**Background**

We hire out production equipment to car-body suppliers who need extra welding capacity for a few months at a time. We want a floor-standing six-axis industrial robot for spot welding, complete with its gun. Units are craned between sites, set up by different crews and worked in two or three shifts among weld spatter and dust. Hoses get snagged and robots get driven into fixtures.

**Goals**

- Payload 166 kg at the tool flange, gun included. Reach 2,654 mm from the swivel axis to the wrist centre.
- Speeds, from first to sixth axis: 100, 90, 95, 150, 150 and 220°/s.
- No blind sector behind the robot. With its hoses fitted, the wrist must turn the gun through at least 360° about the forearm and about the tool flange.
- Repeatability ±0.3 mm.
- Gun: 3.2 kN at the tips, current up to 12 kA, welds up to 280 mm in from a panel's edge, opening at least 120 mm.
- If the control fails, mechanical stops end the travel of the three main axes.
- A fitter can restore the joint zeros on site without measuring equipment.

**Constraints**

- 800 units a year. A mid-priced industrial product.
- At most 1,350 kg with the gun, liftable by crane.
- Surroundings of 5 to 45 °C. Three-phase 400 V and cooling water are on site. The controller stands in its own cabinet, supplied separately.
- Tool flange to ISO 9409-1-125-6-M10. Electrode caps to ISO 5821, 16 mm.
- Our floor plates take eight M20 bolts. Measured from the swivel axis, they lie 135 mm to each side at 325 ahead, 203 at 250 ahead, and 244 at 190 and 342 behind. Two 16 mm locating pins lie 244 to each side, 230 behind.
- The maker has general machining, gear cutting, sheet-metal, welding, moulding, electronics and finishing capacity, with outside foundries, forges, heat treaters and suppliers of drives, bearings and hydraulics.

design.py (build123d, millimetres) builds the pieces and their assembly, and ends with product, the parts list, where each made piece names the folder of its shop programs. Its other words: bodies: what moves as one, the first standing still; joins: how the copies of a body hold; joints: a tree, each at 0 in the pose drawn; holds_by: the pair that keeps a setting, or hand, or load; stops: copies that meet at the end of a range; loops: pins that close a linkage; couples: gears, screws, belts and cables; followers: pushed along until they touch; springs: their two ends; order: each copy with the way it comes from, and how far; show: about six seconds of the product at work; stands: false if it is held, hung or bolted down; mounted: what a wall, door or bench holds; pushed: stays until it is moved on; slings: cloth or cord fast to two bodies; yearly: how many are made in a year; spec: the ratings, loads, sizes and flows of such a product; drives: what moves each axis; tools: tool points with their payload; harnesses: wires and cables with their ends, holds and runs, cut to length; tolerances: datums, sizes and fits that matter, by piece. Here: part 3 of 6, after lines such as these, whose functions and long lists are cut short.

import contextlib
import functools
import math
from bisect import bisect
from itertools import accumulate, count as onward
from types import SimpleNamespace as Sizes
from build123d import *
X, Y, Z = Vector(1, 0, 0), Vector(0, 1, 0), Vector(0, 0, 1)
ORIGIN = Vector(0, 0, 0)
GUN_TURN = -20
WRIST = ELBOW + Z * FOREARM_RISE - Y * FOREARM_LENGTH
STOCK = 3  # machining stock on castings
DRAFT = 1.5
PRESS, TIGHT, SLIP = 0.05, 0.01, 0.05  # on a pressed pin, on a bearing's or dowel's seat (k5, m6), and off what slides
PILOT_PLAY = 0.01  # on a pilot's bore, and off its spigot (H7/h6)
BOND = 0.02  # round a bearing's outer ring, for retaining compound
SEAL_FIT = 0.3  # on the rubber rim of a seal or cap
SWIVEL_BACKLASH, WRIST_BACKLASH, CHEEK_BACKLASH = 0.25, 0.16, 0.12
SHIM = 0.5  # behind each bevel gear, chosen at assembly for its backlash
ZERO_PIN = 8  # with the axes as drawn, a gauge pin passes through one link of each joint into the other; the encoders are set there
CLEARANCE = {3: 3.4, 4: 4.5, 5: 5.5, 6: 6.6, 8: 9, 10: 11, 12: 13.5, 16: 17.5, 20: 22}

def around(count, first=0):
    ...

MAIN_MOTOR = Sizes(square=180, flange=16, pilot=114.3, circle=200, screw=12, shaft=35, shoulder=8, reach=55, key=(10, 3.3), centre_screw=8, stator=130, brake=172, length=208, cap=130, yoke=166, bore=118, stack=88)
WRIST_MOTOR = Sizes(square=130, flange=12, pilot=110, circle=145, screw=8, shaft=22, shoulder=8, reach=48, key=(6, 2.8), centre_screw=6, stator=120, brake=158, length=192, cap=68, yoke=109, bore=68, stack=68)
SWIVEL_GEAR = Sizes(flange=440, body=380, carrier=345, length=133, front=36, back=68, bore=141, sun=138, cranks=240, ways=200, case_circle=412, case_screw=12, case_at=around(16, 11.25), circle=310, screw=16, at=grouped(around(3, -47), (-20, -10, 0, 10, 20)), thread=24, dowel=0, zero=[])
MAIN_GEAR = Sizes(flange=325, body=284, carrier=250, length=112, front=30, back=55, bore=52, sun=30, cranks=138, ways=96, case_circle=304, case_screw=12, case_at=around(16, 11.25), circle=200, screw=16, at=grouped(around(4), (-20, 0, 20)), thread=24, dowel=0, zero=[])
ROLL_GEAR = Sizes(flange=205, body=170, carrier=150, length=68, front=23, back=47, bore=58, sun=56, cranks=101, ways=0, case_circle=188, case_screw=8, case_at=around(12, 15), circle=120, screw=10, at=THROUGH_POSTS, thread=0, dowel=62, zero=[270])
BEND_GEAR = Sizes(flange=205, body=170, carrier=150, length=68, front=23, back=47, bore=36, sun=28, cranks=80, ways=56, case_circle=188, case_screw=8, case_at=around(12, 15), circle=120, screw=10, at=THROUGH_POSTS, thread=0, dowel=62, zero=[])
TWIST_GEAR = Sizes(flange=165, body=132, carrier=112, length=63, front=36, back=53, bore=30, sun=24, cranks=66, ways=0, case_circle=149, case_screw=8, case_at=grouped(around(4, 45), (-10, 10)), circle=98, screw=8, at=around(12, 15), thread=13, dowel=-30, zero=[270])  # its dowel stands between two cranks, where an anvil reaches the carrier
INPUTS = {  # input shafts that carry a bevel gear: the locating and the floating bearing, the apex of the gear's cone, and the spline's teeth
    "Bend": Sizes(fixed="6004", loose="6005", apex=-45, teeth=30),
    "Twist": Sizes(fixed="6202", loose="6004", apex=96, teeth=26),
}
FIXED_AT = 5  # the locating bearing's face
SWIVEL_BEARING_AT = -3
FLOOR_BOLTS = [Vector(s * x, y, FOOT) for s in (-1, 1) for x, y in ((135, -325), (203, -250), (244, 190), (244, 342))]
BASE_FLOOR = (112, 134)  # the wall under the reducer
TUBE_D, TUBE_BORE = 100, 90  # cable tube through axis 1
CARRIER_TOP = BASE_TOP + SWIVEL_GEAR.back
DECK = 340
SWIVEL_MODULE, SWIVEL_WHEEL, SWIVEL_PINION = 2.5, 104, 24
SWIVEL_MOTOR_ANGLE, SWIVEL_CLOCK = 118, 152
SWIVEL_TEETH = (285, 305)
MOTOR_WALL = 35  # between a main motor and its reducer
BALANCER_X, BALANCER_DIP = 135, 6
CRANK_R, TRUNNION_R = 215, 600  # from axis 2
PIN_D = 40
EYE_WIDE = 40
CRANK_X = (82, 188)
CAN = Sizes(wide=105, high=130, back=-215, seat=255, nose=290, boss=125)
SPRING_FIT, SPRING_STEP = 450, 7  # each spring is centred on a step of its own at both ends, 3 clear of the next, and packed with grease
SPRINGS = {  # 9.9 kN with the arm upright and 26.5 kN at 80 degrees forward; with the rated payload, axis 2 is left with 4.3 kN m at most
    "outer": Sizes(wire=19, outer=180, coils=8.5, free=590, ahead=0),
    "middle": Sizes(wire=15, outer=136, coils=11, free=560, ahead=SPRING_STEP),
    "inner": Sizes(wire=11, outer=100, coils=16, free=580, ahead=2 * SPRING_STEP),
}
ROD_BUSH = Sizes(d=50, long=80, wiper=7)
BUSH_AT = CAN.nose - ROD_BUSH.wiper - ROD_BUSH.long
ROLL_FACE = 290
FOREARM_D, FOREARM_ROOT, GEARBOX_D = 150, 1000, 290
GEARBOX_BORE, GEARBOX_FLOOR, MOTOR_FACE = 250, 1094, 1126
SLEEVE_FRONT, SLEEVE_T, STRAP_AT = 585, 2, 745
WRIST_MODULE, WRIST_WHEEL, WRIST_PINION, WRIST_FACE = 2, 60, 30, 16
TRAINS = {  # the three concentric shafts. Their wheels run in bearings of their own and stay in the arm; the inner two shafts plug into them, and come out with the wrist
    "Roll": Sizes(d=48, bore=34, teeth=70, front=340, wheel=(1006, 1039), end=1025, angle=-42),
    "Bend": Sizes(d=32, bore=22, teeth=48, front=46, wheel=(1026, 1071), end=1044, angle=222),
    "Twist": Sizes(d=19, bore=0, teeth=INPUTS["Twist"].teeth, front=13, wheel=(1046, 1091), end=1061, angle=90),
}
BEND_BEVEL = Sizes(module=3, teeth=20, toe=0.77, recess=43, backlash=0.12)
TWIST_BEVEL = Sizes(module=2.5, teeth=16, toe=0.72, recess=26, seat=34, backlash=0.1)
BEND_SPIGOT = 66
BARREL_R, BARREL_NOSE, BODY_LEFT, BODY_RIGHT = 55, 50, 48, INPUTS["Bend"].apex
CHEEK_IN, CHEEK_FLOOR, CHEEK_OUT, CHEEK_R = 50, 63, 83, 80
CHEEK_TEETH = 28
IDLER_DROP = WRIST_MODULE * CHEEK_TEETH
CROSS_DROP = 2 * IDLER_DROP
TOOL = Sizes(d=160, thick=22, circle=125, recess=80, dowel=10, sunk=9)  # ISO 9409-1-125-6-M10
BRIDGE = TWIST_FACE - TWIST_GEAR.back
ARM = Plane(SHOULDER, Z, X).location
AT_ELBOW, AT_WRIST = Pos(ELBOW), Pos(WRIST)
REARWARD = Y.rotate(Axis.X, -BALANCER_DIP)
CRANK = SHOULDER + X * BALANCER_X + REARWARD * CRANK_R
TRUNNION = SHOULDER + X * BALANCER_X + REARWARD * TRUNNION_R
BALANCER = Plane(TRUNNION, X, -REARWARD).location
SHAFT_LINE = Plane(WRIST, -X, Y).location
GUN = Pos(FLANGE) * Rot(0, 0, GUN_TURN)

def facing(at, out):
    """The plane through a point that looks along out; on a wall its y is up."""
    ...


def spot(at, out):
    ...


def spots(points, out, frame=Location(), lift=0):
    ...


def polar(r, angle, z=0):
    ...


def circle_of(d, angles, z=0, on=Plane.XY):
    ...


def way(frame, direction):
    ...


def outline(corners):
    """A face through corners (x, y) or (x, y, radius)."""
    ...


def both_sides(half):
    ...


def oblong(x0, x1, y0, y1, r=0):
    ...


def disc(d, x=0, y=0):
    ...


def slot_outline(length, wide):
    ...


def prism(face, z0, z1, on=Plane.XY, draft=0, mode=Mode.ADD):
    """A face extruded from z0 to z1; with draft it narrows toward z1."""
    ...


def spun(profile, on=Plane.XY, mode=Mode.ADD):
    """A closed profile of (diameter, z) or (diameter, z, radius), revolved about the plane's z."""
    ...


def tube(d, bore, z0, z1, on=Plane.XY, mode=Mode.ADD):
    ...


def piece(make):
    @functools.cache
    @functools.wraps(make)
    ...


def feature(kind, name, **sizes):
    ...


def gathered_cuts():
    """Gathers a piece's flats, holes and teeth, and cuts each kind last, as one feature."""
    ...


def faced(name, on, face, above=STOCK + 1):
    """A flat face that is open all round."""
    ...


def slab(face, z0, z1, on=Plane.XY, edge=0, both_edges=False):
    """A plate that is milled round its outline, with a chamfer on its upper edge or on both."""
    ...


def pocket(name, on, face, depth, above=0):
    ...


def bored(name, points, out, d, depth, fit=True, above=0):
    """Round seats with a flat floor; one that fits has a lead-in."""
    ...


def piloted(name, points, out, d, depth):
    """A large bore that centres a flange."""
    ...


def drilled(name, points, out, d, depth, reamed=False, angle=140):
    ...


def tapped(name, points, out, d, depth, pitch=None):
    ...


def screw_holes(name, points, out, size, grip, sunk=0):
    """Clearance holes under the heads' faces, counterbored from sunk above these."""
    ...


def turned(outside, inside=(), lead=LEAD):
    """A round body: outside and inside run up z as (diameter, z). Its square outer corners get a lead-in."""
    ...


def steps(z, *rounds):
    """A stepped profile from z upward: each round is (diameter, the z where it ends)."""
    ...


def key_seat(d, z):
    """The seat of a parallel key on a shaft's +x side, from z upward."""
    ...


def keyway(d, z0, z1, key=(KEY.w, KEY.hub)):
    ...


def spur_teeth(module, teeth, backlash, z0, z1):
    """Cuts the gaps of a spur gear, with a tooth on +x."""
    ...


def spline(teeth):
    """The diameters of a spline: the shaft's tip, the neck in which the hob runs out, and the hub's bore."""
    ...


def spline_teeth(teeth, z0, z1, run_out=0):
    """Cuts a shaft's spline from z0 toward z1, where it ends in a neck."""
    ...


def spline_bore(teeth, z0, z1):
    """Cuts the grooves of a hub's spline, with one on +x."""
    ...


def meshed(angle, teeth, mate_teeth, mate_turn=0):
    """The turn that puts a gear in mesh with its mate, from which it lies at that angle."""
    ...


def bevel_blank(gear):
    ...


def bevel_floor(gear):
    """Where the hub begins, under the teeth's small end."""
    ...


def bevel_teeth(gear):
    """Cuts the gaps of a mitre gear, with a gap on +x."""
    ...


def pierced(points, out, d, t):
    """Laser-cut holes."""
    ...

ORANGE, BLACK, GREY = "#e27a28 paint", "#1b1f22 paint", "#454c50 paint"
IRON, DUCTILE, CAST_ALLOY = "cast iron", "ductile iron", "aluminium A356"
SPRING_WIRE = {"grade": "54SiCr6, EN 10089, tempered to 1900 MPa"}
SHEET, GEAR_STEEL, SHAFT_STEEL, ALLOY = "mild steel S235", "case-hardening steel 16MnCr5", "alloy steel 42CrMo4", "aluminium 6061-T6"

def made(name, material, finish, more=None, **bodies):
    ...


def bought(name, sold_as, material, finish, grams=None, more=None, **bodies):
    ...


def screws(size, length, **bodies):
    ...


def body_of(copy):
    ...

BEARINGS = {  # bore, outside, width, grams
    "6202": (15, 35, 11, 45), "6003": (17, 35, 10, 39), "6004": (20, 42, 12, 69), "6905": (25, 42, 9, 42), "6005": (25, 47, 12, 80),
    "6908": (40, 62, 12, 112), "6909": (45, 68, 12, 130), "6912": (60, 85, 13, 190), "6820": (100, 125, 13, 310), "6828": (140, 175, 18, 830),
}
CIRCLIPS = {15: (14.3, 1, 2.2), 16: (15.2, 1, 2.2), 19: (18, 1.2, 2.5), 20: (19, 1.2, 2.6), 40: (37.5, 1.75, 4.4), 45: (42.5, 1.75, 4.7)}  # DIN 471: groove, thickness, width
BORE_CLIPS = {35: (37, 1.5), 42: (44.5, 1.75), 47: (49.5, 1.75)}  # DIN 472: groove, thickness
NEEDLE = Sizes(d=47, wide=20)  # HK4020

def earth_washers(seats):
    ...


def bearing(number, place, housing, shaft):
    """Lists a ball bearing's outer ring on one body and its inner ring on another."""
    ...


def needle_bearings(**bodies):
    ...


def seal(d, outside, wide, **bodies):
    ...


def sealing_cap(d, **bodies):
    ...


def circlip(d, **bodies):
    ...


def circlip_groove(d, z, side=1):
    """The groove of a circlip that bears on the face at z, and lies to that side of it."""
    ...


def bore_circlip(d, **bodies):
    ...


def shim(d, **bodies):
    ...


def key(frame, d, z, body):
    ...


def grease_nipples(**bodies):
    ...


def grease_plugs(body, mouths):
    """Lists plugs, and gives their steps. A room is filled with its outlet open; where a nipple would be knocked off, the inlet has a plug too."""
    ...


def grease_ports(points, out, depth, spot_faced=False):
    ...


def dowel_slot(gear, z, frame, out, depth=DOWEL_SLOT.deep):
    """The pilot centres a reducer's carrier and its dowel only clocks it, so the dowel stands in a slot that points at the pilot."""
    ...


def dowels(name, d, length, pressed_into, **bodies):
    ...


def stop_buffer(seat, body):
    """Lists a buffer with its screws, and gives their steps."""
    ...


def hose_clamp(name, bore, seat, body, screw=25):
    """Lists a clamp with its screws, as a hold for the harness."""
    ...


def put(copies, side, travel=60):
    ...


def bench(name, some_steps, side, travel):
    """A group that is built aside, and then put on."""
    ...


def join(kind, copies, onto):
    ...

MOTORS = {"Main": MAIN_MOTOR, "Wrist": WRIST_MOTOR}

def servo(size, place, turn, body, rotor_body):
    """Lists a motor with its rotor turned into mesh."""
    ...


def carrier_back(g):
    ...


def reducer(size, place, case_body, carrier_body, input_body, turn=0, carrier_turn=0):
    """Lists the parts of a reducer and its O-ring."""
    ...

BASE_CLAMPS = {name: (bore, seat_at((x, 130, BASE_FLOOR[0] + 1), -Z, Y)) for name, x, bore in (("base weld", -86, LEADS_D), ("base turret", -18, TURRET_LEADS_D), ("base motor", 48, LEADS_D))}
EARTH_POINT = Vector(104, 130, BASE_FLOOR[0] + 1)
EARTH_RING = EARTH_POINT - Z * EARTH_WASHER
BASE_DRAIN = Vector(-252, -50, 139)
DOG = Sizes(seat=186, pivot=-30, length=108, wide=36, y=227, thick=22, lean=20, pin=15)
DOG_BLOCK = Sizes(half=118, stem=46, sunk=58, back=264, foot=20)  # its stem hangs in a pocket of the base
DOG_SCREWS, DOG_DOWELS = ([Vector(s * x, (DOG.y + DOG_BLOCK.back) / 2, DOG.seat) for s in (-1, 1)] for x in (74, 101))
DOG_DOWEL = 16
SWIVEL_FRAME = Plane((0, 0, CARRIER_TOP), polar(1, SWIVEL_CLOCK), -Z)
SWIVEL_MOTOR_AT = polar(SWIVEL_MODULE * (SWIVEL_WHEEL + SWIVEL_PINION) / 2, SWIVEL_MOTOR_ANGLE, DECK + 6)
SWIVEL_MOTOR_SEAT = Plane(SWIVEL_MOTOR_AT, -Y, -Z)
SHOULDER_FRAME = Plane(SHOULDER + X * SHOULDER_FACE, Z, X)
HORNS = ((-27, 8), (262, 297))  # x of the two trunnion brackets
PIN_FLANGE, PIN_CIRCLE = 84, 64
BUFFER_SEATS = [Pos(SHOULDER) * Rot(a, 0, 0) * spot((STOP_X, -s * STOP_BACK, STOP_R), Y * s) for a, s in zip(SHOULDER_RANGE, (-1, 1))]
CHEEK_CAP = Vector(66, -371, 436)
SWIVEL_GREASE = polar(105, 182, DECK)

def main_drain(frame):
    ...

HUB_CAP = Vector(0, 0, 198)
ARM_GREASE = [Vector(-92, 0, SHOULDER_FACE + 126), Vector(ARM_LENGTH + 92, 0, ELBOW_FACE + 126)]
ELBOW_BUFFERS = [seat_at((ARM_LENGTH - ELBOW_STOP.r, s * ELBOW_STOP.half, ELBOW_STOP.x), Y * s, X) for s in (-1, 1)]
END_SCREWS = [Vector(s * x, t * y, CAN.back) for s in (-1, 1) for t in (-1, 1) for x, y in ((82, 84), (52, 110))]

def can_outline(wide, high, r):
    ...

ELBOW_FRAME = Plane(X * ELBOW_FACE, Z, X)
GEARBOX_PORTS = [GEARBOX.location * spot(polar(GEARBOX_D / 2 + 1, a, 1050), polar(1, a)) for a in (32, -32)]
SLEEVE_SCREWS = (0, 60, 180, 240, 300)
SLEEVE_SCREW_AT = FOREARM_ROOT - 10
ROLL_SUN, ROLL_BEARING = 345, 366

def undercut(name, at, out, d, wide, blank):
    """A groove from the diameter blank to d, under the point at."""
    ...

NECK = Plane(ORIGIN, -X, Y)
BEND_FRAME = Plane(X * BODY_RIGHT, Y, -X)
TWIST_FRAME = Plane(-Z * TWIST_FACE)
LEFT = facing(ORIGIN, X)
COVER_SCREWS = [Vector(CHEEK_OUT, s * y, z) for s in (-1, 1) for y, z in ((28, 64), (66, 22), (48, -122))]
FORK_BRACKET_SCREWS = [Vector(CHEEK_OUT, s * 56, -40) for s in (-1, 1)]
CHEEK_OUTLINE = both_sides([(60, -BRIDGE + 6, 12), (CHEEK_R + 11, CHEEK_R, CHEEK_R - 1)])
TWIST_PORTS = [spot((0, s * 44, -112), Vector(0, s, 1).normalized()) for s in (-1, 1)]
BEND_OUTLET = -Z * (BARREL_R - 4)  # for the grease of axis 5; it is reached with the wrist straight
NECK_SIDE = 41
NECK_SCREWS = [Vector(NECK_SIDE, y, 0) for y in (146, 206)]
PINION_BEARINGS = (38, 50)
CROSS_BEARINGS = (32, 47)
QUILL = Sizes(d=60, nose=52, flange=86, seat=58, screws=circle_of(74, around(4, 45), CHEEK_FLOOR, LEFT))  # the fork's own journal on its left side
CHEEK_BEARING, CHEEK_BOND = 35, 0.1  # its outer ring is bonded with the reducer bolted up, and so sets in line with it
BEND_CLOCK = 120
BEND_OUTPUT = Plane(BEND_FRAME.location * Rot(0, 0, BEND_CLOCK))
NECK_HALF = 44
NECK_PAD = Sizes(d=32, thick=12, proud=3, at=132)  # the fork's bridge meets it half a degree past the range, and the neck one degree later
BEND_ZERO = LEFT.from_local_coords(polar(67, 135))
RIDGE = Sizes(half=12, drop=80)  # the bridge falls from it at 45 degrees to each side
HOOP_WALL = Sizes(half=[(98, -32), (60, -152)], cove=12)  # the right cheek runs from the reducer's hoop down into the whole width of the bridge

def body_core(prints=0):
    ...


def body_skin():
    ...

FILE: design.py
@piece
def make_wrist_body():
    with BuildPart() as body, gathered_cuts():
        add(body_skin())
        add(body_core(), mode=Mode.SUBTRACT)
        faced("flange", facing(Y * (ROLL_FACE + 3), Y), disc(170))
        piloted("carrier pilot", [Y * (ROLL_FACE + 3)], Y, ROLL_GEAR.carrier, 3)
        tapped("carrier screws", circle_of(ROLL_GEAR.circle, ROLL_GEAR.at, ROLL_FACE, NECK), Y, ROLL_GEAR.screw, 17)
        dowel_slot(ROLL_GEAR, ROLL_FACE, NECK, Y)
        drilled("zero pin", circle_of(ROLL_GEAR.case_circle, ROLL_GEAR.zero, ROLL_FACE - 2, NECK), Y, ZERO_PIN, 18, reamed=True)
        faced("nose", facing(-Y * BARREL_NOSE, -Y), oblong(-30.5, 52, -44, 44), 6)
        bored("cap face", [-Y * BARREL_NOSE], -Y, 70, 0, fit=False, above=28)
        bored("pinion bearings", [-Y * BARREL_NOSE], -Y, 68 + BOND, BARREL_NOSE + PINION_BEARINGS[1] + 12)
        bored("room for the circlip", [Y * (PINION_BEARINGS[1] + 12)], -Y, 63, 5, fit=False)
        faced("reducer face", facing(X * BODY_RIGHT, -X), disc(156))
        bored("reducer pilot", [X * BODY_RIGHT], -X, BEND_SPIGOT, 30)
        faced("left face", facing(X * BODY_LEFT, X), disc(114))
        bored("cheek bearing", [X * BODY_LEFT], X, BEARINGS["6912"][1] + CHEEK_BOND, BODY_LEFT - CHEEK_BEARING)
        bored("way for the quill", [X * CHEEK_BEARING], X, 72, 5, fit=False)
        bored("way for the bevel", [X * (CHEEK_BEARING - 5)], X, 48, 12, fit=False)
        tapped("carrier screws", circle_of(BEND_GEAR.circle, BEND_GEAR.at, 0, BEND_OUTPUT), -X, BEND_GEAR.screw, 17)
        dowel_slot(BEND_GEAR, 0, BEND_OUTPUT, -X)
        drilled("zero pin", [BEND_ZERO + X * BODY_RIGHT], -X, ZERO_PIN, 15, reamed=True)
        for out in (Z, -Z):
            bored("stop pad", [Y * NECK_PAD.at + out * NECK_HALF], out, NECK_PAD.d + 0.2, NECK_PAD.thick - NECK_PAD.proud, fit=False, above=1)
        pocket("bracket seat", LEFT.offset(NECK_SIDE), oblong(124, 236, -34, 34, 11), 0, 12)
        tapped("bracket screws", NECK_SCREWS, X, 8, 12)
        grease_ports([BEND_OUTLET], -Z, 19, spot_faced=True)
    return body.part


@functools.cache
def fork_skin():
    g = BEND_GEAR
    with BuildPart() as skin:
        spun([(g.body - 2 * STOCK - 2, 2), (g.flange + 2, 2), (g.flange, g.front + STOCK), (g.body - 2 * STOCK, g.front + STOCK)], BEND_FRAME)
        prism(Face(outline(CHEEK_OUTLINE).outer_wire().offset_2d(1)), CHEEK_IN, CHEEK_OUT + STOCK, LEFT, DRAFT)
        with BuildPart() as bridge:
            prism(outline(both_sides([(RIDGE.half, -RIDGE.drop, 14), (84, -152), (84, -BRIDGE - STOCK)])), -90, CHEEK_OUT, LEFT)
            prism(oblong(-83, 83, -83, 83, 62), -BRIDGE - STOCK, 0, mode=Mode.INTERSECT)
            prism(outline([(-100, -70), (-100, -128), (-80, -128), (BODY_RIGHT - g.front - STOCK, -106), (BODY_RIGHT - g.front - STOCK, -70)]), -90, 90, Plane.XZ, mode=Mode.SUBTRACT)
        w, inner, slope = HOOP_WALL, BODY_RIGHT - 2, (RIDGE.drop - RIDGE.half) / math.sqrt(2)
        wall = (outline(both_sides(w.half)) - disc(g.case_circle)).face()
        prism(wall, inner, BODY_RIGHT - g.front - STOCK, LEFT, DRAFT)
        cove = oblong(inner - 1, inner + w.cove, -slope - 1, w.cove - slope) - oblong(inner, 0, -slope, 0, w.cove)
        for s in (-1, 1):
            add(prism(cove, 0, s * 170, Plane(ORIGIN, X, (0, -1, -s)), mode=Mode.PRIVATE) & prism(wall, inner, 0, LEFT, mode=Mode.PRIVATE))
    return skin.part


def fork_core():
    with BuildPart() as core:
        pilot = TWIST_GEAR.body - 2 * STOCK
        spun([(0, -BRIDGE - 10), (pilot, -BRIDGE - 10), (pilot, 8 - BRIDGE, 3), (42, 8 - BRIDGE), (42, -CROSS_DROP + 2, 3), (0, -CROSS_DROP + 2)])
        tube(38, 0, 4, CHEEK_OUT + 8, facing(-Z * CROSS_DROP, X))
    return core.part


@piece
def make_wrist_fork():
    g, t = BEND_GEAR, TWIST_GEAR
    lower, (clip_floor, clip) = Vector(CHEEK_FLOOR, 0, -CROSS_DROP), BORE_CLIPS[47]
    with BuildPart() as fork, gathered_cuts():
        add(fork_skin())
        faced("reducer face", BEND_FRAME.offset(g.front), oblong(-110, 110, -110, 110), 8)
        piloted("reducer pilot", [X * (BODY_RIGHT - g.front)], -X, g.body, g.front - 1.5)
        tapped("reducer screws", circle_of(g.case_circle, g.case_at, g.front, BEND_FRAME), -X, 8, 14)
        bored("quill seat, in line with the pilot", [X * CHEEK_IN], -X, QUILL.d, QUILL.seat - CHEEK_IN + 1)
        faced("cover face", LEFT.offset(CHEEK_OUT), oblong(-90, 90, -160, 90))
        pocket("gear room", Plane((CHEEK_OUT, 0, -IDLER_DROP), Z, X), slot_outline(CROSS_DROP + 66, 66), CHEEK_OUT - CHEEK_FLOOR)
        bored("room for the quill's flange", [X * CHEEK_OUT], X, QUILL.flange + 1, CHEEK_OUT - QUILL.seat, fit=False)
        bored("way for the quill", [X * QUILL.seat], X, QUILL.d + 0.4, 1.5)
        bored("lower bearing seat", [lower], X, 47 + BOND, CHEEK_FLOOR - CROSS_BEARINGS[0])
        bored("way for the bevel", [Vector(CROSS_BEARINGS[0], 0, -CROSS_DROP)], X, 44, 30, fit=False)
        undercut("circlip groove, DIN 472", lower - X * (4 - clip - 0.1), X, clip_floor, clip + 0.1, 46)
        drilled("zero pin", [BEND_ZERO + X * CHEEK_OUT], X, ZERO_PIN, CHEEK_OUT - CHEEK_IN + 1, reamed=True)
        tapped("quill screws", [p - X * (CHEEK_FLOOR - QUILL.seat) for p in QUILL.screws], X, 6, QUILL.seat - CHEEK_IN + 2)
        drilled("idler pin", [Vector(CHEEK_FLOOR, 0, -IDLER_DROP)], X, 15, CHEEK_FLOOR - CHEEK_IN + 2, reamed=True)
        tapped("cover screws", COVER_SCREWS + FORK_BRACKET_SCREWS, X, 6, 13)
        faced("underside", facing(-Z * BRIDGE, -Z), oblong(-90, 90, -90, 90))
        piloted("reducer pilot", [-Z * BRIDGE], -Z, t.body, 11)
        bored("room for the bevel", [-Z * (BRIDGE - 11)], -Z, 48, 38, fit=False)
        for port in TWIST_PORTS:
            grease_ports([port.position], way(port, Z), 35)
        tapped("reducer screws", circle_of(t.case_circle, t.case_at, -BRIDGE), -Z, 8, 15)
        drilled("zero pin", circle_of(t.case_circle, t.zero, -BRIDGE), -Z, ZERO_PIN, 18, reamed=True)
    return fork.part


# ======== Axis 1
END_WASHERS = {"Main": 45, "Wrist": 32}


@piece
def make_centre_gear():
    z0, z1 = SWIVEL_TEETH
    with BuildPart() as gear:
        turned(steps(0, (SWIVEL_MODULE * (SWIVEL_WHEEL + 2), z1 - z0)), steps(0, (145, z1 - z0)))
        screw_holes("screws", circle_of(165, around(6), z1 - z0), Z, 8, z1 - z0)
        spur_teeth(SWIVEL_MODULE, SWIVEL_WHEEL, SWIVEL_BACKLASH, 0, z1 - z0)
    return gear.part


@piece
def make_swivel_pinion():
    m, (z1, z0) = MAIN_MOTOR, (SWIVEL_MOTOR_AT.Z - z for z in SWIVEL_TEETH)
    with BuildPart() as pinion:
        turned(steps(m.shoulder, (50, z0), (SWIVEL_MODULE * (SWIVEL_PINION + 2), z1)), steps(m.shoulder, (m.shaft, m.reach + 1), (46, z1)))
        keyway(m.shaft, m.shoulder, m.reach + 1, m.key)
        spur_teeth(SWIVEL_MODULE, SWIVEL_PINION, SWIVEL_BACKLASH, z0, z1)
    return pinion.part


@functools.cache
def make_end_washer(size):
    with BuildPart() as washer:
        turned(steps(0, (END_WASHERS[size], 4)), steps(0, (CLEARANCE[MOTORS[size].centre_screw], 4)))
    return washer.part


@piece
def make_cable_tube():
    with BuildPart() as pipe:
        turned(steps(BASE_FLOOR[0] + 2, (TUBE_D - BOND, CARRIER_TOP - 114), (105, DECK - 24), (106 + 2 * PRESS, DECK - 6), (111.5, DECK)), steps(BASE_FLOOR[0] + 2, (TUBE_BORE, DECK)), 1.5)
    return pipe.part


LINER = Sizes(bore=83, flange=99, rim=3, seat=50)  # it hangs by its flange, and keeps the cables off the steel tube


@piece
def make_tube_liner():
    low, top = BASE_FLOOR[0] - 2, DECK + LINER.rim
    with BuildPart() as liner:
        turned([*steps(low, (TUBE_BORE - 0.4, DECK - LINER.seat - 3)), *steps(DECK - LINER.seat, (TUBE_BORE + 2 * PRESS, DECK), (LINER.flange, top))],
               [(LINER.bore + 5, low), (LINER.bore + 1.5, low + 2), (LINER.bore, low + 6), (LINER.bore, top - 8), (LINER.bore + 3, top - 3), (LINER.bore + 10, top)])
    return liner.part


DOG_PIVOT = Vector(0, DOG.y, DOG.seat + DOG.pivot)
DOG_SUNK = 5.5
DOG_GRIP = DOG_BLOCK.back - DOG.y - DOG_SUNK + 0.3


@piece
def make_stop_block():
    b, half, sole = DOG_BLOCK, DOG.wide / 2 + SLIP / 2, -DOG.pivot
    flank = Vector(half, 90).rotate(Axis.Z, -DOG.lean)
    with BuildPart() as block:
        slab(outline(both_sides([(b.stem - 12, sole - b.sunk, 8), (b.stem - 4, sole, 10.5), (b.half, sole), (b.half, sole + b.foot, 3)])), DOG.y - b.back, 0, Plane.XZ)
        pocket("room for the dog", Plane.XZ, outline(both_sides([(0, -half / math.sin(math.radians(DOG.lean)), half - 1), (flank.X, flank.Y, 8.5)])), DOG.thick + 0.3)
        drilled("pin", [Y * (DOG.thick + 0.3)], -Y, DOG.pin, b.back - DOG.y - DOG.thick + 1, reamed=True)
        screw_holes("screws", [p - DOG_PIVOT + Z * b.foot for p in DOG_SCREWS], Z, 16, b.foot)
        drilled("dowels", [p - DOG_PIVOT + Z * b.foot for p in DOG_DOWELS], Z, DOG_DOWEL, b.foot + 1, reamed=True)
    return block.part


@piece
def make_stop_dog():
    with BuildPart() as dog:
        slab(Pos(0, DOG.length / 2) * Rot(0, 0, 90) * slot_outline(DOG.length + DOG.wide, DOG.wide), -DOG.thick, 0)
        bored("room for the pin's head", [ORIGIN], Z, DOG.pin + 11, DOG_SUNK, fit=False)
        drilled("pin", [-Z * DOG_SUNK], Z, DOG.pin, DOG.thick - DOG_SUNK + 1, reamed=True)
    return dog.part


@piece
def make_headed_pin(d, grip):
    with BuildPart() as pin:
        turned(steps(-5, (d + 10, 0), (d - 0.04, grip + 6)), lead=1)
        circlip_groove(d, grip + 0.1)
    return pin.part


def headed_pin(name, d, grip, place, body):
    """Lists a pin with its circlip, and gives their steps."""
    out = way(place, Z)
    return [put(made(name, GEAR_STEEL, "ground steel", **{body: place}), -out, grip + 15), put(circlip(d, **{body: place * Pos(0, 0, grip + 0.1)}), out, 12)]


def geared_motor(name, size, motor, end, body):
    """Keys a pinion onto a motor, draws it up with a washer and a centre screw, and fits the motor."""
    pinion = made(f"{name} pinion", GEAR_STEEL, "ground steel", **{body: motor.shaft})
    washer = bought(f"{size} end washer", f"shaft end washer {END_WASHERS[size]} x 4", "steel", "blackened steel", **{body: motor.shaft * Pos(0, 0, end)})
    screw = screws(motor.sizes.centre_screw, 5 * round((end + 20 - motor.sizes.reach) / 5), **{body: motor.shaft * Pos(0, 0, end + 4)})
    return [*bench(f"{name} motor", [put(motor.all, -motor.out), *(put(c, motor.out, 100) for c in (pinion, washer, screw))], -motor.out, 120), put(motor.screws, -motor.out, 40)]


base, = made("Base", IRON, ORANGE, base=Location())
turret, = made("Turret", DUCTILE, ORANGE, turret=Location())
floor_bolts = bought("Floor bolt", "hexagon anchor bolt M20", "steel", "blackened steel", base=spots(FLOOR_BOLTS, Z))
earth_washer = earth_washers(spot(EARTH_POINT, -Z))
earth_screw, = screws(6, 12, base=spot(EARTH_RING - Z, -Z))  # its head clamps a ring terminal 1 thick
swivel = reducer("Swivel", SWIVEL_FRAME.location, "base", "turret", "centre gear")
upper_sun_bearing = bearing("6828", SWIVEL_FRAME.location * Pos(0, 0, SWIVEL_BEARING_AT), "turret", "centre gear")  # it carries the gear's weight into the carrier
lower_sun_bearing = bearing("6820", Pos(0, 0, CARRIER_TOP - 131), "centre gear", "turret")
swivel_motor = servo("Main", SWIVEL_MOTOR_SEAT.location, -90 - meshed(SWIVEL_MOTOR_ANGLE, SWIVEL_PINION, SWIVEL_WHEEL, SWIVEL_CLOCK), "turret", "swivel rotor")
cable_tube, = made("Cable tube", "structural steel S355", "steel", turret=Location())
tube_liner = made("Tube liner", "acetal (POM)", "black plastic", turret=Location())
tube_step = {"put": ["@cable tube"], "path": [Z * 250, -X * 450]}
tube_seal = seal(TUBE_D, 120, 12, base=Pos(0, 0, BASE_FLOOR[1] - 12))
STOP_STEPS = [
    put(dowels("Stop", DOG_DOWEL, 50, base, base=spots(DOG_DOWELS, Z, lift=-30)), Z, 40),
    *bench("swivel stop", [put(made("Stop block", "steel C45", "blackened steel", base=Pos(DOG_PIVOT)), Z), put(made("Stop dog", "structural steel S355", "blackened steel", dog=spot(DOG_PIVOT, -Y) * Rot(0, 0, DOG.lean)), -Y),
                           *headed_pin("Dog pin", DOG.pin, DOG_GRIP, spot(DOG_PIVOT + Y * (DOG_SUNK - 0.3), Y), "base")], Z, 90),
    put(screws(16, 45, base=spots(DOG_SCREWS, Z, lift=DOG_BLOCK.foot)), Z, 50)]

ORDER = [
    {"put": [base]}, *(step for name, clamp in BASE_CLAMPS.items() for step in hose_clamp(name, *clamp, "base", 30)), put(earth_washer, -Z, 10), put(earth_screw, -Z, 20), put(floor_bolts, Z, 70), put(tube_seal, Z, 100), *STOP_STEPS,
    *bench("swivel reducer", [put(swivel.body, Z), put(swivel.ring, -Z, 80), *bench("swivel input", [put(swivel.input, Z), put(upper_sun_bearing, -Z, 140), put(lower_sun_bearing, -Z)], Z, 140),
                              put(made("Centre gear", GEAR_STEEL, "ground steel", centre_gear=Pos(0, 0, SWIVEL_TEETH[0]) * Rot(0, 0, SWIVEL_CLOCK)), Z),
                              put(screws(8, 30, centre_gear=spots(circle_of(165, around(6, SWIVEL_CLOCK), SWIVEL_TEETH[1]), Z)), Z)], Z, 100),
    put(screws(12, 50, base=spots(circle_of(SWIVEL_GEAR.case_circle, SWIVEL_GEAR.case_at, SWIVEL_GEAR.front, SWIVEL_FRAME), Z)), Z),
    put(turret, Z), put(screws(16, 70, turret=spots(circle_of(SWIVEL_GEAR.circle, SWIVEL_GEAR.at, -48, SWIVEL_FRAME), Z)), Z, 100),
    {"group": "cable tube", "steps": [put(cable_tube, Z), put(tube_liner, Z, 240)]}, tube_step, *geared_motor("Swivel", "Main", swivel_motor, MAIN_MOTOR.reach + 1, "swivel rotor"),
    put(grease_nipples(turret=spots([SWIVEL_GREASE], Z)), Z, 20), *grease_plugs("base", spots([BASE_DRAIN], -X)),
]
join("rests", floor_bolts, base)  # they are anchored in the floor, which is not drawn
join("press", tube_seal, base)
join("press", cable_tube, turret)
join("press", tube_liner, cable_tube)
join("press", [upper_sun_bearing[1], lower_sun_bearing[0]], swivel.input)
join("glue", upper_sun_bearing[0], swivel.carrier)
join("glue", lower_sun_bearing[1], cable_tube)


# ======== Axes 2 and 3: the reducer's case turns with the lower arm, and its carrier holds the motor's wall
def main_joint(name, frame, housing, body, sockets):
    g, place = MAIN_GEAR, frame.location
    gear = reducer("Main", place, "lower arm", body, f"{name} rotor")
    motor = servo("Main", place * Pos(0, 0, -MOTOR_WALL) * Rot(0, 0, sockets), -sockets, body, f"{name} rotor")
    lip = seal(50, 72, 8, **{body: place * Pos(0, 0, 10 - MOTOR_WALL)})
    join("press", lip, housing)
    into_arm = [*bench(f"{name} reducer", [put(gear.body, -X), put(gear.ring, X, 70)], -X, 100),
                put(screws(12, 40, lower_arm=spots(circle_of(g.case_circle, g.case_at, g.front, frame), -X)), -X)]
    drive = [put(screws(16, 40, **{body: spots(circle_of(g.circle, g.at, -18, frame), -X)}), -X, 70), put(lip, -X),
             *bench(f"{name} motor", [put(motor.all, -X), put(gear.input, X), put(screws(8, 30, **{f"{name} rotor": place * Pos(0, 0, 31)}), X, 120)], -X, 230), put(motor.screws, -X, 40),
             *grease_plugs(body, spots([main_drain(frame)], -X))]
    return Sizes(gear=gear, motor=motor, into_arm=into_arm, drive=drive)


lower_arm, = made("Lower arm", DUCTILE, ORANGE, lower_arm=ARM)
elbow_housing, = made("Elbow housing", DUCTILE, ORANGE, upper_arm=AT_ELBOW)
shoulder = main_joint("shoulder", SHOULDER_FRAME, turret, "turret", 90)
elbow = main_joint("elbow", Plane(AT_ELBOW * ELBOW_FRAME.location), elbow_housing, "upper arm", 180)
hub_cap = sealing_cap(90, lower_arm=ARM * Pos(HUB_CAP))
cheek_cap = sealing_cap(68, turret=spot(CHEEK_CAP, X))
join("press", hub_cap, lower_arm)
join("press", cheek_cap, turret)
ORDER += [step for seat in BUFFER_SEATS for step in stop_buffer(seat, "turret")]
ORDER += [put(cheek_cap, X), *bench("lower arm", [put(lower_arm, X), *shoulder.into_arm, *elbow.into_arm, put(hub_cap, X), put(grease_nipples(lower_arm=spots(ARM_GREASE, Z, ARM)), X, 25)], X, 120), *shoulder.drive]

# ======== Balancer: three nested springs between the housing's front wall and a disc on the rod
SPRING_BACK = CAN.seat - SPRING_FIT
EYE_AT, EYE_SHANK = TRUNNION_R - CRANK_R, 72
ROD_THREAD = (27, 2)
DISC_T, DISC_HUB = 14, 24
SPRING_GUIDE = Sizes(d=75, long=140, seat=50)  # with the housing's boss it keeps the slender inner spring from buckling; it stays clear of the boss while the buffer stops the arm


@functools.cache
def make_rod_bush():
    with BuildPart() as bush:
        turned(steps(0, (ROD_BUSH.d + 3 * TIGHT, ROD_BUSH.long)), steps(0, (PIN_D + 3 * TIGHT, ROD_BUSH.long)), 1)
    return bush.part


@functools.cache
def make_rod_wiper():
    d, wide = ROD_BUSH.d + SEAL_FIT, ROD_BUSH.wiper
    with BuildPart() as wiper:
        spun([(PIN_D + 2, 0), (d - 1, 0), (d, 0.5), (d, wide), (PIN_D + 5, wide), (PIN_D + 1.5, wide + 3), (PIN_D - SLIP, wide + 3), (PIN_D + 2, wide - 2)])  # the lip as it lies on the rod
    return wiper.part


@piece
def make_spring_guide():
    g = SPRING_GUIDE
    with BuildPart() as guide:
        turned([(g.d, 0), (g.d, g.long - 15), (g.d - 10, g.long)], steps(0, (PIN_D - SLIP - 2 * PRESS, g.seat), (PIN_D + 1, g.long)))
    return guide.part


@piece
def make_balancer_rod():
    (d, pitch), back, front = ROD_THREAD, SPRING_BACK + DISC_HUB, EYE_AT - EYE_SHANK
    with BuildPart() as rod:
        turned(steps(back - 36, (d, back - 5), (d - 3, back), (PIN_D - SLIP, front), (d - 3, front + 5), (d, front + 34)), lead=1.2)
        feature("thread", "", d=d, pitch=pitch, ends=[(back - 36, back - 5), (front + 34, front + 5)])
    return rod.part


@piece
def make_spring_disc():
    d, pitch = ROD_THREAD
    spigots = [s.outer - 2 * s.wire - 1 for s in SPRINGS.values()]
    with BuildPart() as plate:
        turned(steps(-DISC_T, (SPRINGS["outer"].outer, 0), *zip(spigots, (SPRING_STEP, 2 * SPRING_STEP, DISC_HUB))), steps(-DISC_T, (d - pitch, DISC_HUB)))
        tube(d, 0, -DISC_T, DISC_HUB, mode=Mode.SUBTRACT)
        feature("tap", "rod", points=[Z * DISC_HUB], out=Z, d=d, depth=42, pitch=pitch, core=None, deep=0)
    return plate.part


@functools.cache
def make_spring(which):
    s = SPRINGS[which]
    with BuildPart() as spring:
        tube(s.outer, s.outer - 2 * s.wire, 0, SPRING_FIT)  # shot-peened, with ground ends, and the middle one wound left-handed
    return spring.part


@piece
def make_rod_eye():
    with BuildPart() as eye:
        slab(outline(both_sides([(26, -EYE_SHANK), (37, -10, 60), (37, 37, 36)])), -EYE_WIDE / 2, EYE_WIDE / 2, LEFT)
        bored("needle bearings", [X * (EYE_WIDE / 2)], X, NEEDLE.d, EYE_WIDE + 0.5)
        tapped("rod", [-Z * EYE_SHANK], -Z, ROD_THREAD[0], 37, ROD_THREAD[1])
    return eye.part


@piece
def make_end_plate():
    with BuildPart() as plate:
        prism(can_outline(CAN.wide, CAN.high, 52), CAN.back - 10, CAN.back)
        pierced(END_SCREWS, Z, CLEARANCE[10], 10)
        tapped("jacking screws", [Vector(0, y, CAN.back) for y in (-60, 60)], Z, 10, 14)  # vents; two screws in them hold the disc while the crank pin goes in or out
    return plate.part


@piece
def make_trunnion_pin():
    with BuildPart() as pin:
        turned(steps(BALANCER_X + CAN.boss - NEEDLE.wide - 0.8 - HORNS[1][1], (PIN_D - 0.02, 0), (PIN_FLANGE, 10)), lead=1)
        screw_holes("screws", circle_of(PIN_CIRCLE, around(4, 45), 10), Z, 8, 10)
    return pin.part


balancer_housing, = made("Balancer housing", IRON, ORANGE, balancer=BALANCER)
rod_bush = bought("Rod bush", f"self-lubricating bronze bush with graphite plugs, {PIN_D} x {ROD_BUSH.d} x {ROD_BUSH.long}", "phosphor bronze", "bronze", balancer=BALANCER * Pos(0, 0, BUSH_AT))
rod_wiper = bought("Rod wiper", f"rod wiper seal {PIN_D} x {ROD_BUSH.d} x {ROD_BUSH.wiper}/10, nbr", "rubber NBR", "black rubber", balancer=BALANCER * Pos(0, 0, BUSH_AT + ROD_BUSH.long))
spring_guide = made("Spring guide", "acetal (POM)", "black plastic", rod=BALANCER * Pos(0, 0, SPRING_BACK + DISC_HUB))
trunnion_needles = needle_bearings(balancer=[spot(TRUNNION + out * (CAN.boss - NEEDLE.wide - 1), out) for out in (-X, X)])
rod_eye, = made("Rod eye", SHAFT_STEEL, "blackened steel", rod=BALANCER * Pos(0, 0, EYE_AT))
eye_needles = needle_bearings(rod=[spot(CRANK, out) for out in (-X, X)])
coil_springs = [made(f"{which.title()} spring", "spring steel", BLACK, SPRING_WIRE, balancer=BALANCER * Pos(0, 0, SPRING_BACK + s.ahead))[0] for which, s in SPRINGS.items()]
join("press", rod_bush + rod_wiper + trunnion_needles, balancer_housing)
join("press", spring_guide, "Balancer rod-1")
join("press", eye_needles, rod_eye)
join("glue", [rod_eye, "Spring disc-1"], "Balancer rod-1")  # strong thread lock
ORDER += bench("balancer", [
    put(balancer_housing, Z), put(rod_bush, -REARWARD, 100), put(rod_wiper, -REARWARD, 20), put(trunnion_needles[0], -X), put(trunnion_needles[1], X), *(put(s, REARWARD, 480) for s in coil_springs),
    *bench("rod", [put(made("Balancer rod", SHAFT_STEEL, "chrome", rod=BALANCER), Z), put(spring_guide, REARWARD, 200), put(made("Spring disc", "steel C45", "blackened steel", rod=BALANCER * Pos(0, 0, SPRING_BACK)), REARWARD)], REARWARD, 560),
    *bench("eye", [put(rod_eye, Z), put(eye_needles[0], -X), put(eye_needles[1], X)], -REARWARD, 50),
    put(made("End plate", SHEET, ORANGE, balancer=BALANCER), REARWARD), put(screws(10, 25, balancer=spots(END_SCREWS, -Z, BALANCER, 10)), REARWARD)], REARWARD, 480)
for x, side in ((HORNS[0][0], -X), (HORNS[1][1], X)):
    horn = facing((x, TRUNNION.Y, TRUNNION.Z), side)
    ORDER += [put(made("Trunnion pin", GEAR_STEEL, "ground steel", turret=horn.location), side, 70), put(screws(8, 20, turret=spots(circle_of(PIN_CIRCLE, around(4, 45), 10, horn), side)), side, 30)]
ORDER += headed_pin("Crank pin", PIN_D, CRANK_X[1] - CRANK_X[0], spot((CRANK_X[1], CRANK.Y, CRANK.Z), -X), "lower arm")
ORDER += [step for seat in ELBOW_BUFFERS for step in stop_buffer(ARM * seat, "lower arm")]
ORDER += [put(elbow_housing, -X, 80), *elbow.drive, *grease_plugs("upper arm", [AT_ELBOW * port for port in GEARBOX_PORTS])]

# ======== Wrist: bevel pairs, the spur train in the fork's left cheek, and three reducers
CROSS_SEAT = CROSS_BEARINGS[1] + 12
CHEEK_GEARS = (CHEEK_FLOOR + 2, CHEEK_OUT - 4)
COVER_T = 9
PINION_END = 72
WHEEL_BEARINGS = [TRAINS["Bend"].wheel[0] + 12 * k for k in range(2)]  # the two that carry the bend wheel in the roll wheel
TWIST_BEARINGS = (TRAINS["Bend"].wheel[1] - 9, GEARBOX_FLOOR)
RUN_OUT = 11  # of the hob, behind a spline


@piece
def make_wheel(name):
    t, tip = TRAINS[name], WRIST_MODULE * (WRIST_WHEEL + 2)
    (z0, z1), journal, twist = t.wheel, WHEEL_BEARINGS[1] + 12, TWIST_BEARINGS[0]
    teeth = z1 - WRIST_FACE
    with BuildPart() as wheel:
        if name == "Roll":
            turned(steps(z0, (52, z0 + 2), (71, teeth), (tip, z1), (74, journal)), steps(z0, (45 - 3 * TIGHT, t.end), (57, WHEEL_BEARINGS[0]), (62 - TIGHT, journal)))
            keyway(45, z0, t.end)  # a low key, for the shaft is a tube; the wheel is pressed on as well
        elif name == "Bend":
            turned(steps(z0, (40 + TIGHT, journal), (46, teeth), (tip, z1)), steps(z0, (spline(t.teeth).bore, twist - 2), (37, twist), (42 - TIGHT, z1)))
            spline_bore(t.teeth, z0, twist - 2)
        else:
            turned(steps(z0, (22, twist), (25 + TIGHT, twist + 9), (30, teeth), (tip, z1), (30, GEARBOX_FLOOR), (25 + TIGHT, GEARBOX_FLOOR + 9)), steps(z0, (spline(t.teeth).bore, GEARBOX_FLOOR + 9)))
            spline_bore(t.teeth, z0, GEARBOX_FLOOR + 9)
        spur_teeth(WRIST_MODULE, WRIST_WHEEL, WRIST_BACKLASH, teeth, z1)
    return wheel.part


def pinion_end(name):
    return MOTOR_FACE - TRAINS[name].wheel[1] + WRIST_FACE


@piece
def make_pinion(name):
    m, end = WRIST_MOTOR, pinion_end(name)
    with BuildPart() as pinion:
        turned(steps(m.shoulder, (38, end - WRIST_FACE), (WRIST_MODULE * (WRIST_PINION + 2), end)), steps(m.shoulder, (m.shaft, end)))
        keyway(m.shaft, m.shoulder, end, m.key)
        spur_teeth(WRIST_MODULE, WRIST_PINION, WRIST_BACKLASH, end - WRIST_FACE, end)
    return pinion.part


@piece
def make_drive_shaft(name):
    """The shaft is thickest in its middle, and its seats step down from there toward both ends."""
    t = TRAINS[name]
    s, plug = spline(t.teeth), t.wheel[0] - 2 - RUN_OUT
    rear = [(t.d, plug), (s.tip, t.end)]
    with BuildPart() as shaft, gathered_cuts():
        if name == "Roll":
            turned(steps(t.front, (40, ROLL_SUN), (s.tip, ROLL_BEARING), (45 + TIGHT, ROLL_BEARING + 26), (t.d, t.wheel[0] - 12), (45 + TIGHT, t.end)), steps(t.front, (t.bore, t.end)), 0.4)
            spline_teeth(t.teeth, ROLL_SUN, ROLL_BEARING, RUN_OUT)
            circlip_groove(40, ROLL_SUN, -1)
            key_seat(45, t.wheel[0] + 1)
        elif name == "Bend":
            turned(steps(t.front, (s.tip, PINION_END), *rear), steps(t.front, (t.bore, t.end)), 1)
            spline_teeth(t.teeth, t.front, PINION_END, RUN_OUT)
            spline_teeth(t.teeth, t.end, plug, RUN_OUT)
        else:
            seat = TWIST_BEVEL.seat
            turned([*steps(t.front, (s.tip, seat)), *steps(seat + 1, (17 + TIGHT, seat + 10), *rear)], lead=1)
            spline_teeth(t.teeth, t.front, seat - 0.3, 8)
            spline_teeth(t.teeth, t.end, plug, RUN_OUT)
            circlip_groove(16, bevel_floor(TWIST_BEVEL), -1)
    return shaft.part


def mitre_gear(gear, hub, bores):
    """A mitre gear with the rounds of its hub and its bores."""
    blank = bevel_blank(gear)
    turned(blank + steps(blank[-1][1], *hub), steps(blank[0][1], (gear.recess, bevel_floor(gear)), *bores))
    bevel_teeth(gear)


@piece
def make_bend_bevel_pinion():
    teeth, seat = TRAINS["Bend"].teeth, TWIST_BEVEL.seat + 10
    with BuildPart() as gear, gathered_cuts():
        mitre_gear(BEND_BEVEL, [(51, PINION_BEARINGS[0] - SHIM), (45 + TIGHT, PINION_END)], [(35 - TIGHT, seat), (spline(teeth).bore, PINION_END)])
        circlip_groove(45, PINION_BEARINGS[1] + 12)
        spline_bore(teeth, seat, PINION_END)
    return gear.part


@piece
def make_bend_bevel_wheel():
    teeth, end = INPUTS["Bend"].teeth, FIXED_AT - SHIM - INPUTS["Bend"].apex
    with BuildPart() as gear, gathered_cuts():
        mitre_gear(BEND_BEVEL, [(34, 43), (27, end)], [(spline(teeth).bore, end)])
        spline_bore(teeth, bevel_floor(BEND_BEVEL), end)
    return gear.part


@piece
def make_twist_bevel():
    teeth, end = TRAINS["Twist"].teeth, TWIST_BEVEL.seat - SHIM
    with BuildPart() as gear, gathered_cuts():
        mitre_gear(TWIST_BEVEL, [(26, end)], [(spline(teeth).bore, end)])
        spline_bore(teeth, bevel_floor(TWIST_BEVEL), end)
    return gear.part


@piece
def make_bevel_shaft():
    with BuildPart() as shaft, gathered_cuts():
        mitre_gear(TWIST_BEVEL, [(30, CROSS_BEARINGS[0] - SHIM), (25 + TIGHT, CROSS_SEAT - SHIM), (20 + 2 * TIGHT, CHEEK_GEARS[1] + 3)], [(0, CHEEK_GEARS[1] + 3)])
        circlip_groove(20, CHEEK_GEARS[1])
        key_seat(20, CROSS_SEAT + 2)
    return shaft.part


@piece
def make_quill():
    (nose, back), seat = CROSS_BEARINGS, 47 + BOND
    with BuildPart() as quill:
        turned(steps(nose, (QUILL.nose, CHEEK_BEARING), (QUILL.d - BOND, QUILL.seat), (QUILL.flange, CHEEK_FLOOR)), steps(nose, (seat, nose + 12), (42, back), (seat, CHEEK_FLOOR)))
        screw_holes("screws", [LEFT.to_local_coords(p) for p in QUILL.screws], Z, 6, CHEEK_FLOOR - QUILL.seat)
    return quill.part


@functools.cache
def make_neck_pad():
    with BuildPart() as pad:
        turned(steps(NECK_PAD.proud - NECK_PAD.thick, (NECK_PAD.d, NECK_PAD.proud)), lead=1)
    return pad.part


@piece
def make_spacer_ring():
    with BuildPart() as ring:
        turned(steps(CROSS_BEARINGS[0] + 12, (31, CROSS_BEARINGS[1])), steps(CROSS_BEARINGS[0] + 12, (25.2, CROSS_BEARINGS[1])), 0.3)
    return ring.part


@piece
def make_cheek_gear():
    z0, z1 = CHEEK_GEARS
    with BuildPart() as gear:
        turned(steps(CROSS_SEAT, (31, z0), (WRIST_MODULE * (CHEEK_TEETH + 2), z1)), steps(CROSS_SEAT, (20, z1)))
        keyway(20, CROSS_SEAT, z1)
        spur_teeth(WRIST_MODULE, CHEEK_TEETH, CHEEK_BACKLASH, z0, z1)
    return gear.part


@piece
def make_idler():
    z0, z1 = CHEEK_GEARS
    with BuildPart() as gear:
        turned(steps(z0, (WRIST_MODULE * (CHEEK_TEETH + 2), z1)), steps(z0, (35 - TIGHT, z0 + 11), (30, z1)))
        spur_teeth(WRIST_MODULE, CHEEK_TEETH, CHEEK_BACKLASH, z0, z1)
    return gear.part


@piece
def make_idler_pin():
    with BuildPart() as pin:
        turned(steps(CHEEK_IN + 1, (15 + PRESS, CHEEK_FLOOR), (20, CHEEK_GEARS[0]), (15, CHEEK_GEARS[1] + 0.5)))
        circlip_groove(15, CHEEK_GEARS[0] + 11)
    return pin.part


@piece
def make_gear_cover():
    with BuildPart() as cover:
        slab(outline(CHEEK_OUTLINE), CHEEK_OUT, CHEEK_OUT + COVER_T, LEFT, 4)
        screw_holes("cover screws", [p + X * 4 for p in COVER_SCREWS], X, 6, 4, COVER_T - 4)
        screw_holes("plate screws", [p + X * COVER_T for p in FORK_BRACKET_SCREWS], X, 6, COVER_T)
        drilled("way for the zero pin", [BEND_ZERO + X * (CHEEK_OUT + COVER_T)], X, CLEARANCE[ZERO_PIN], COVER_T + 0.5)
        grease_ports([COVER_GREASE, COVER_VENT], X, 0, spot_faced=True)
    return cover.part


@piece
def make_reducer_cover():
    g = BEND_GEAR
    with BuildPart() as cover:
        turned([(g.flange, g.back), (g.flange, g.back + 12), (172, g.length + 7)], steps(g.back, (g.body + 2 * SLIP, g.length + 1), (0, g.length + 7)))
        screw_holes("screws", circle_of(g.case_circle, g.case_at, g.back + 9), Z, 8, 9, 20)
        tapped("grease port", [BEND_PORT], Z, 10, 10, 1)
    return cover.part


TOOL_SCREWS = circle_of(TOOL.circle, around(6))
TOOL_DOWEL = polar(TOOL.circle / 2, 30)
COVER_GREASE = Vector(CHEEK_OUT + COVER_T - 1, 0, -CROSS_DROP - 20)
COVER_VENT = Vector(COVER_GREASE.X, 0, 34)
BEND_PORT = Z * (BEND_GEAR.length + 7)  # its outlet is under the body's barrel


@piece
def make_tool_flange():
    g, zero = TWIST_GEAR, TWIST_GEAR.zero[0] - GUN_TURN
    with BuildPart() as flange, gathered_cuts():
        turned(steps(0, (TOOL.d, TOOL.thick - 4), (126, TOOL.thick + 3)), steps(0, (TOOL.recess, 6), (0, TOOL.thick), (g.carrier + PILOT_PLAY, TOOL.thick + 3)), 0.8)
        screw_holes("carrier screws", circle_of(g.circle, g.at, TOOL.sunk), -Z, g.screw, TOOL.thick - TOOL.sunk, TOOL.sunk)
        dowel_slot(g, 6, Plane.XY, -Z, TOOL.thick - 5)
        pocket("notch for the zero pin", Plane(polar(g.case_circle / 2 + 4, zero), polar(1, zero), -Z), slot_outline(ZERO_PIN + 8, ZERO_PIN), TOOL.thick - 3)
        tapped("tool screws", TOOL_SCREWS, -Z, 10, 15)
        drilled("dowel", [TOOL_DOWEL], -Z, TOOL.dowel, 12, reamed=True)
    return flange.part


def keyed(gear, frame, d, z, body, shaft, side):
    """Steps that lay a key into a shaft and press a gear over it."""
    join("press", gear, shaft)
    return [put(key(frame, d, z, body), way(frame, X), 8), put(gear, side, 50)]


def splined(name, gear, frame, body, shaft, seat, d, clip):
    """Steps that push a shim and a bevel gear onto a spline. Retaining compound takes up the spline's play once the shim is chosen."""
    bevel, side = made(name, GEAR_STEEL, "ground steel", **{body: frame}), way(frame, -Z)
    join("glue", bevel, shaft)
    return [put(shim(d, **{body: frame * Pos(0, 0, seat - SHIM)}), side, 40), put(bevel, side, 40), put(circlip(clip, **{body: frame * Pos(0, 0, bevel_floor(gear) - CIRCLIPS[clip][1])}), side, 15)]


def cross_shaft(frame, body, housing):
    """A bevel shaft with its shim, two bearings and spur gear: the steps up to the second bearing, that bearing's, and the gear's."""
    shaft, = made("Bevel shaft", GEAR_STEEL, "ground steel", **{body: frame})
    pair = [fitted_bearing("6005", frame * Pos(0, 0, z), housing, shaft) for z in CROSS_BEARINGS]
    return Sizes(shaft=[put(shaft, X), put(shim(25, **{body: frame * Pos(0, 0, CROSS_BEARINGS[0] - SHIM)}), X), put(pair[0], X), put(made("Spacer ring", "steel C45", "steel", **{body: frame}), X)], bearing=put(pair[1], X),
                 gear=[*keyed(made("Cheek gear", GEAR_STEEL, "ground steel", **{body: frame}), frame, 20, CROSS_SEAT + 2, body, shaft, X), put(circlip(20, **{body: frame * Pos(0, 0, CHEEK_GEARS[1])}), X, 15)])


def borne_input(size, gear, place):
    """Steps that set the dowel and the locating bearing into a reducer's carrier, and press the input shaft through that bearing and the floating one."""
    number, back = INPUTS[size].fixed, way(place, Z)
    seat = BEARINGS[number][1]
    return [put(gear.body, back), put(output_dowel(gear), -back), put(fitted_bearing(number, place * Pos(0, 0, FIXED_AT), gear.carrier, gear.input), -back, 30),
            put(bore_circlip(seat, **{body_of(gear.carrier): place * Pos(0, 0, FIXED_AT - BORE_CLIPS[seat][1])}), -back, 15), put(gear.input, back, 100)]


def output_dowel(gear):
    return dowels("Output", TOOL.dowel, 20, gear.carrier, **{body_of(gear.carrier): gear.output * Pos(gear.sizes.dowel, 0, -10)})


def through_screws(gear):
    g = gear.sizes
    return put(screws(g.screw, 70, wrist=spots(circle_of(g.circle, g.at, carrier_back(g)), Z, gear.output)), way(gear.output, Z), 90)


forearm, = made("Forearm", CAST_ALLOY, ORANGE, upper_arm=SHAFT_LINE)
wrist_body, = made("Wrist body", DUCTILE, ORANGE, wrist=AT_WRIST)
wrist_fork, = made("Wrist fork", DUCTILE, ORANGE, fork=AT_WRIST)
ROLL_PLACE, BEND_PLACE = SHAFT_LINE * Pos(0, 0, ROLL_FACE), AT_WRIST * BEND_FRAME.location
TWIST_PLACE = AT_WRIST * TWIST_FRAME.location
CROSS_PLACES = [Plane(WRIST - Z * drop, Y, X).location * Rot(0, 0, 180 / TWIST_BEVEL.teeth) for drop in (0, CROSS_DROP)]
IDLER_PLACE = Plane(WRIST - Z * IDLER_DROP, Y, X).location
roll = reducer("Roll", ROLL_PLACE, "upper arm", "wrist", "roll shaft")
bend = reducer("Bend", BEND_PLACE, "fork", "wrist", "bend input", 180 / BEND_BEVEL.teeth, BEND_CLOCK)
twist = reducer("Twist", TWIST_PLACE, "fork", "gun", "twist input", carrier_turn=GUN_TURN)
shafts = {name: made(f"{name} shaft", SHAFT_STEEL, "steel", **{f"{name.lower()} shaft": SHAFT_LINE})[0] for name in TRAINS}
wheels = {name: made(f"{name} wheel", GEAR_STEEL, "ground steel", **{f"{name.lower()} shaft": SHAFT_LINE})[0] for name in TRAINS}
bend_pinion, = made("Bend bevel pinion", GEAR_STEEL, "ground steel", bend_shaft=SHAFT_LINE)
idler, = made("Idler", GEAR_STEEL, "ground steel", idler=IDLER_PLACE * Rot(0, 0, meshed(-90, CHEEK_TEETH, CHEEK_TEETH, 180 / TWIST_BEVEL.teeth)))
idler_pin, = made("Idler pin", SHAFT_STEEL, "steel", fork=IDLER_PLACE)
quill, = made("Quill", SHAFT_STEEL, "steel", fork=AT_WRIST * LEFT.location)
tool_flange, = made("Tool flange", "steel C45", "blackened steel", gun=GUN)


def fitted_bearing(number, place, housing, shaft):
    """A bearing that is pressed onto its shaft; its outer ring is pressed into a gear, or bonded into a housing."""
    rings = bearing(number, place, body_of(housing), body_of(shaft))
    join("press" if housing in (idler, bend_pinion, *wheels.values()) else "glue", rings[0], housing)
    join("press", rings[1], shaft)
    return rings


def shaft_bearing(number, station, housing, shaft):
    return fitted_bearing(number, SHAFT_LINE * Pos(0, 0, station), housing, shaft)


roll_seal = seal(45, 62, 8, upper_arm=SHAFT_LINE * Pos(0, 0, ROLL_BEARING + 22) * Rot(180, 0, 0))
nose_cap = sealing_cap(68, wrist=spot(WRIST - Y * BARREL_NOSE, -Y))
cable_sleeve, = made("Cable sleeve", SHEET, ORANGE, upper_arm=SHAFT_LINE)
sleeve_strap = bought("Sleeve strap", "rubber chafing band 40 x 5, endless, 285 across before it is stretched on", "rubber", "black rubber", upper_arm=SHAFT_LINE * Pos(0, 0, STRAP_AT))
SLEEVE_PLACES = [SHAFT_LINE * spot(polar(GEARBOX_D / 2 + SLEEVE_T, a, SLEEVE_SCREW_AT), polar(1, a)) for a in SLEEVE_SCREWS]
join("press", sleeve_strap, cable_sleeve)  # stretched on by 3%, and drawn as it then lies
join("press", roll_seal, forearm)
join("press", nose_cap, wrist_body)
BEND_INPUT = BEND_PLACE * Rot(0, 0, 180 / BEND_BEVEL.teeth)
SHAFT_SET = [
    put(bend_pinion, Y), put(shim(45, bend_shaft=SHAFT_LINE * Pos(0, 0, PINION_BEARINGS[0] - SHIM)), Y), *(put(shaft_bearing("6909", z, wrist_body, bend_pinion), Y) for z in PINION_BEARINGS),
    put(circlip(45, bend_shaft=SHAFT_LINE * Pos(0, 0, PINION_BEARINGS[1] + 12)), Y, 20), put(shaft_bearing("6003", TWIST_BEVEL.seat, bend_pinion, shafts["Twist"]), -Y), put(shafts["Twist"], Y, 70),
    *splined("Twist bevel", TWIST_BEVEL, SHAFT_LINE, "twist shaft", shafts["Twist"], TWIST_BEVEL.seat, 17, 16), put(shafts["Bend"], Y, 1050)]
join("glue", shafts["Bend"], bend_pinion)  # retaining compound
upper_cross, lower_cross = cross_shaft(CROSS_PLACES[0], "upper cross shaft", quill), cross_shaft(CROSS_PLACES[1], "lower cross shaft", wrist_fork)
cheek_bearing = bearing("6912", AT_WRIST * LEFT.offset(CHEEK_BEARING).location, "wrist", "fork")
neck_pads = bought("Neck pad", f"urethane disc {NECK_PAD.d} x {NECK_PAD.thick}, 95 Shore A", "rubber", "black rubber", wrist=[spot(WRIST + Y * NECK_PAD.at + out * NECK_HALF, out) for out in (Z, -Z)])
join("glue", [cheek_bearing[0], *neck_pads], wrist_body)
join("glue", cheek_bearing[1], quill)
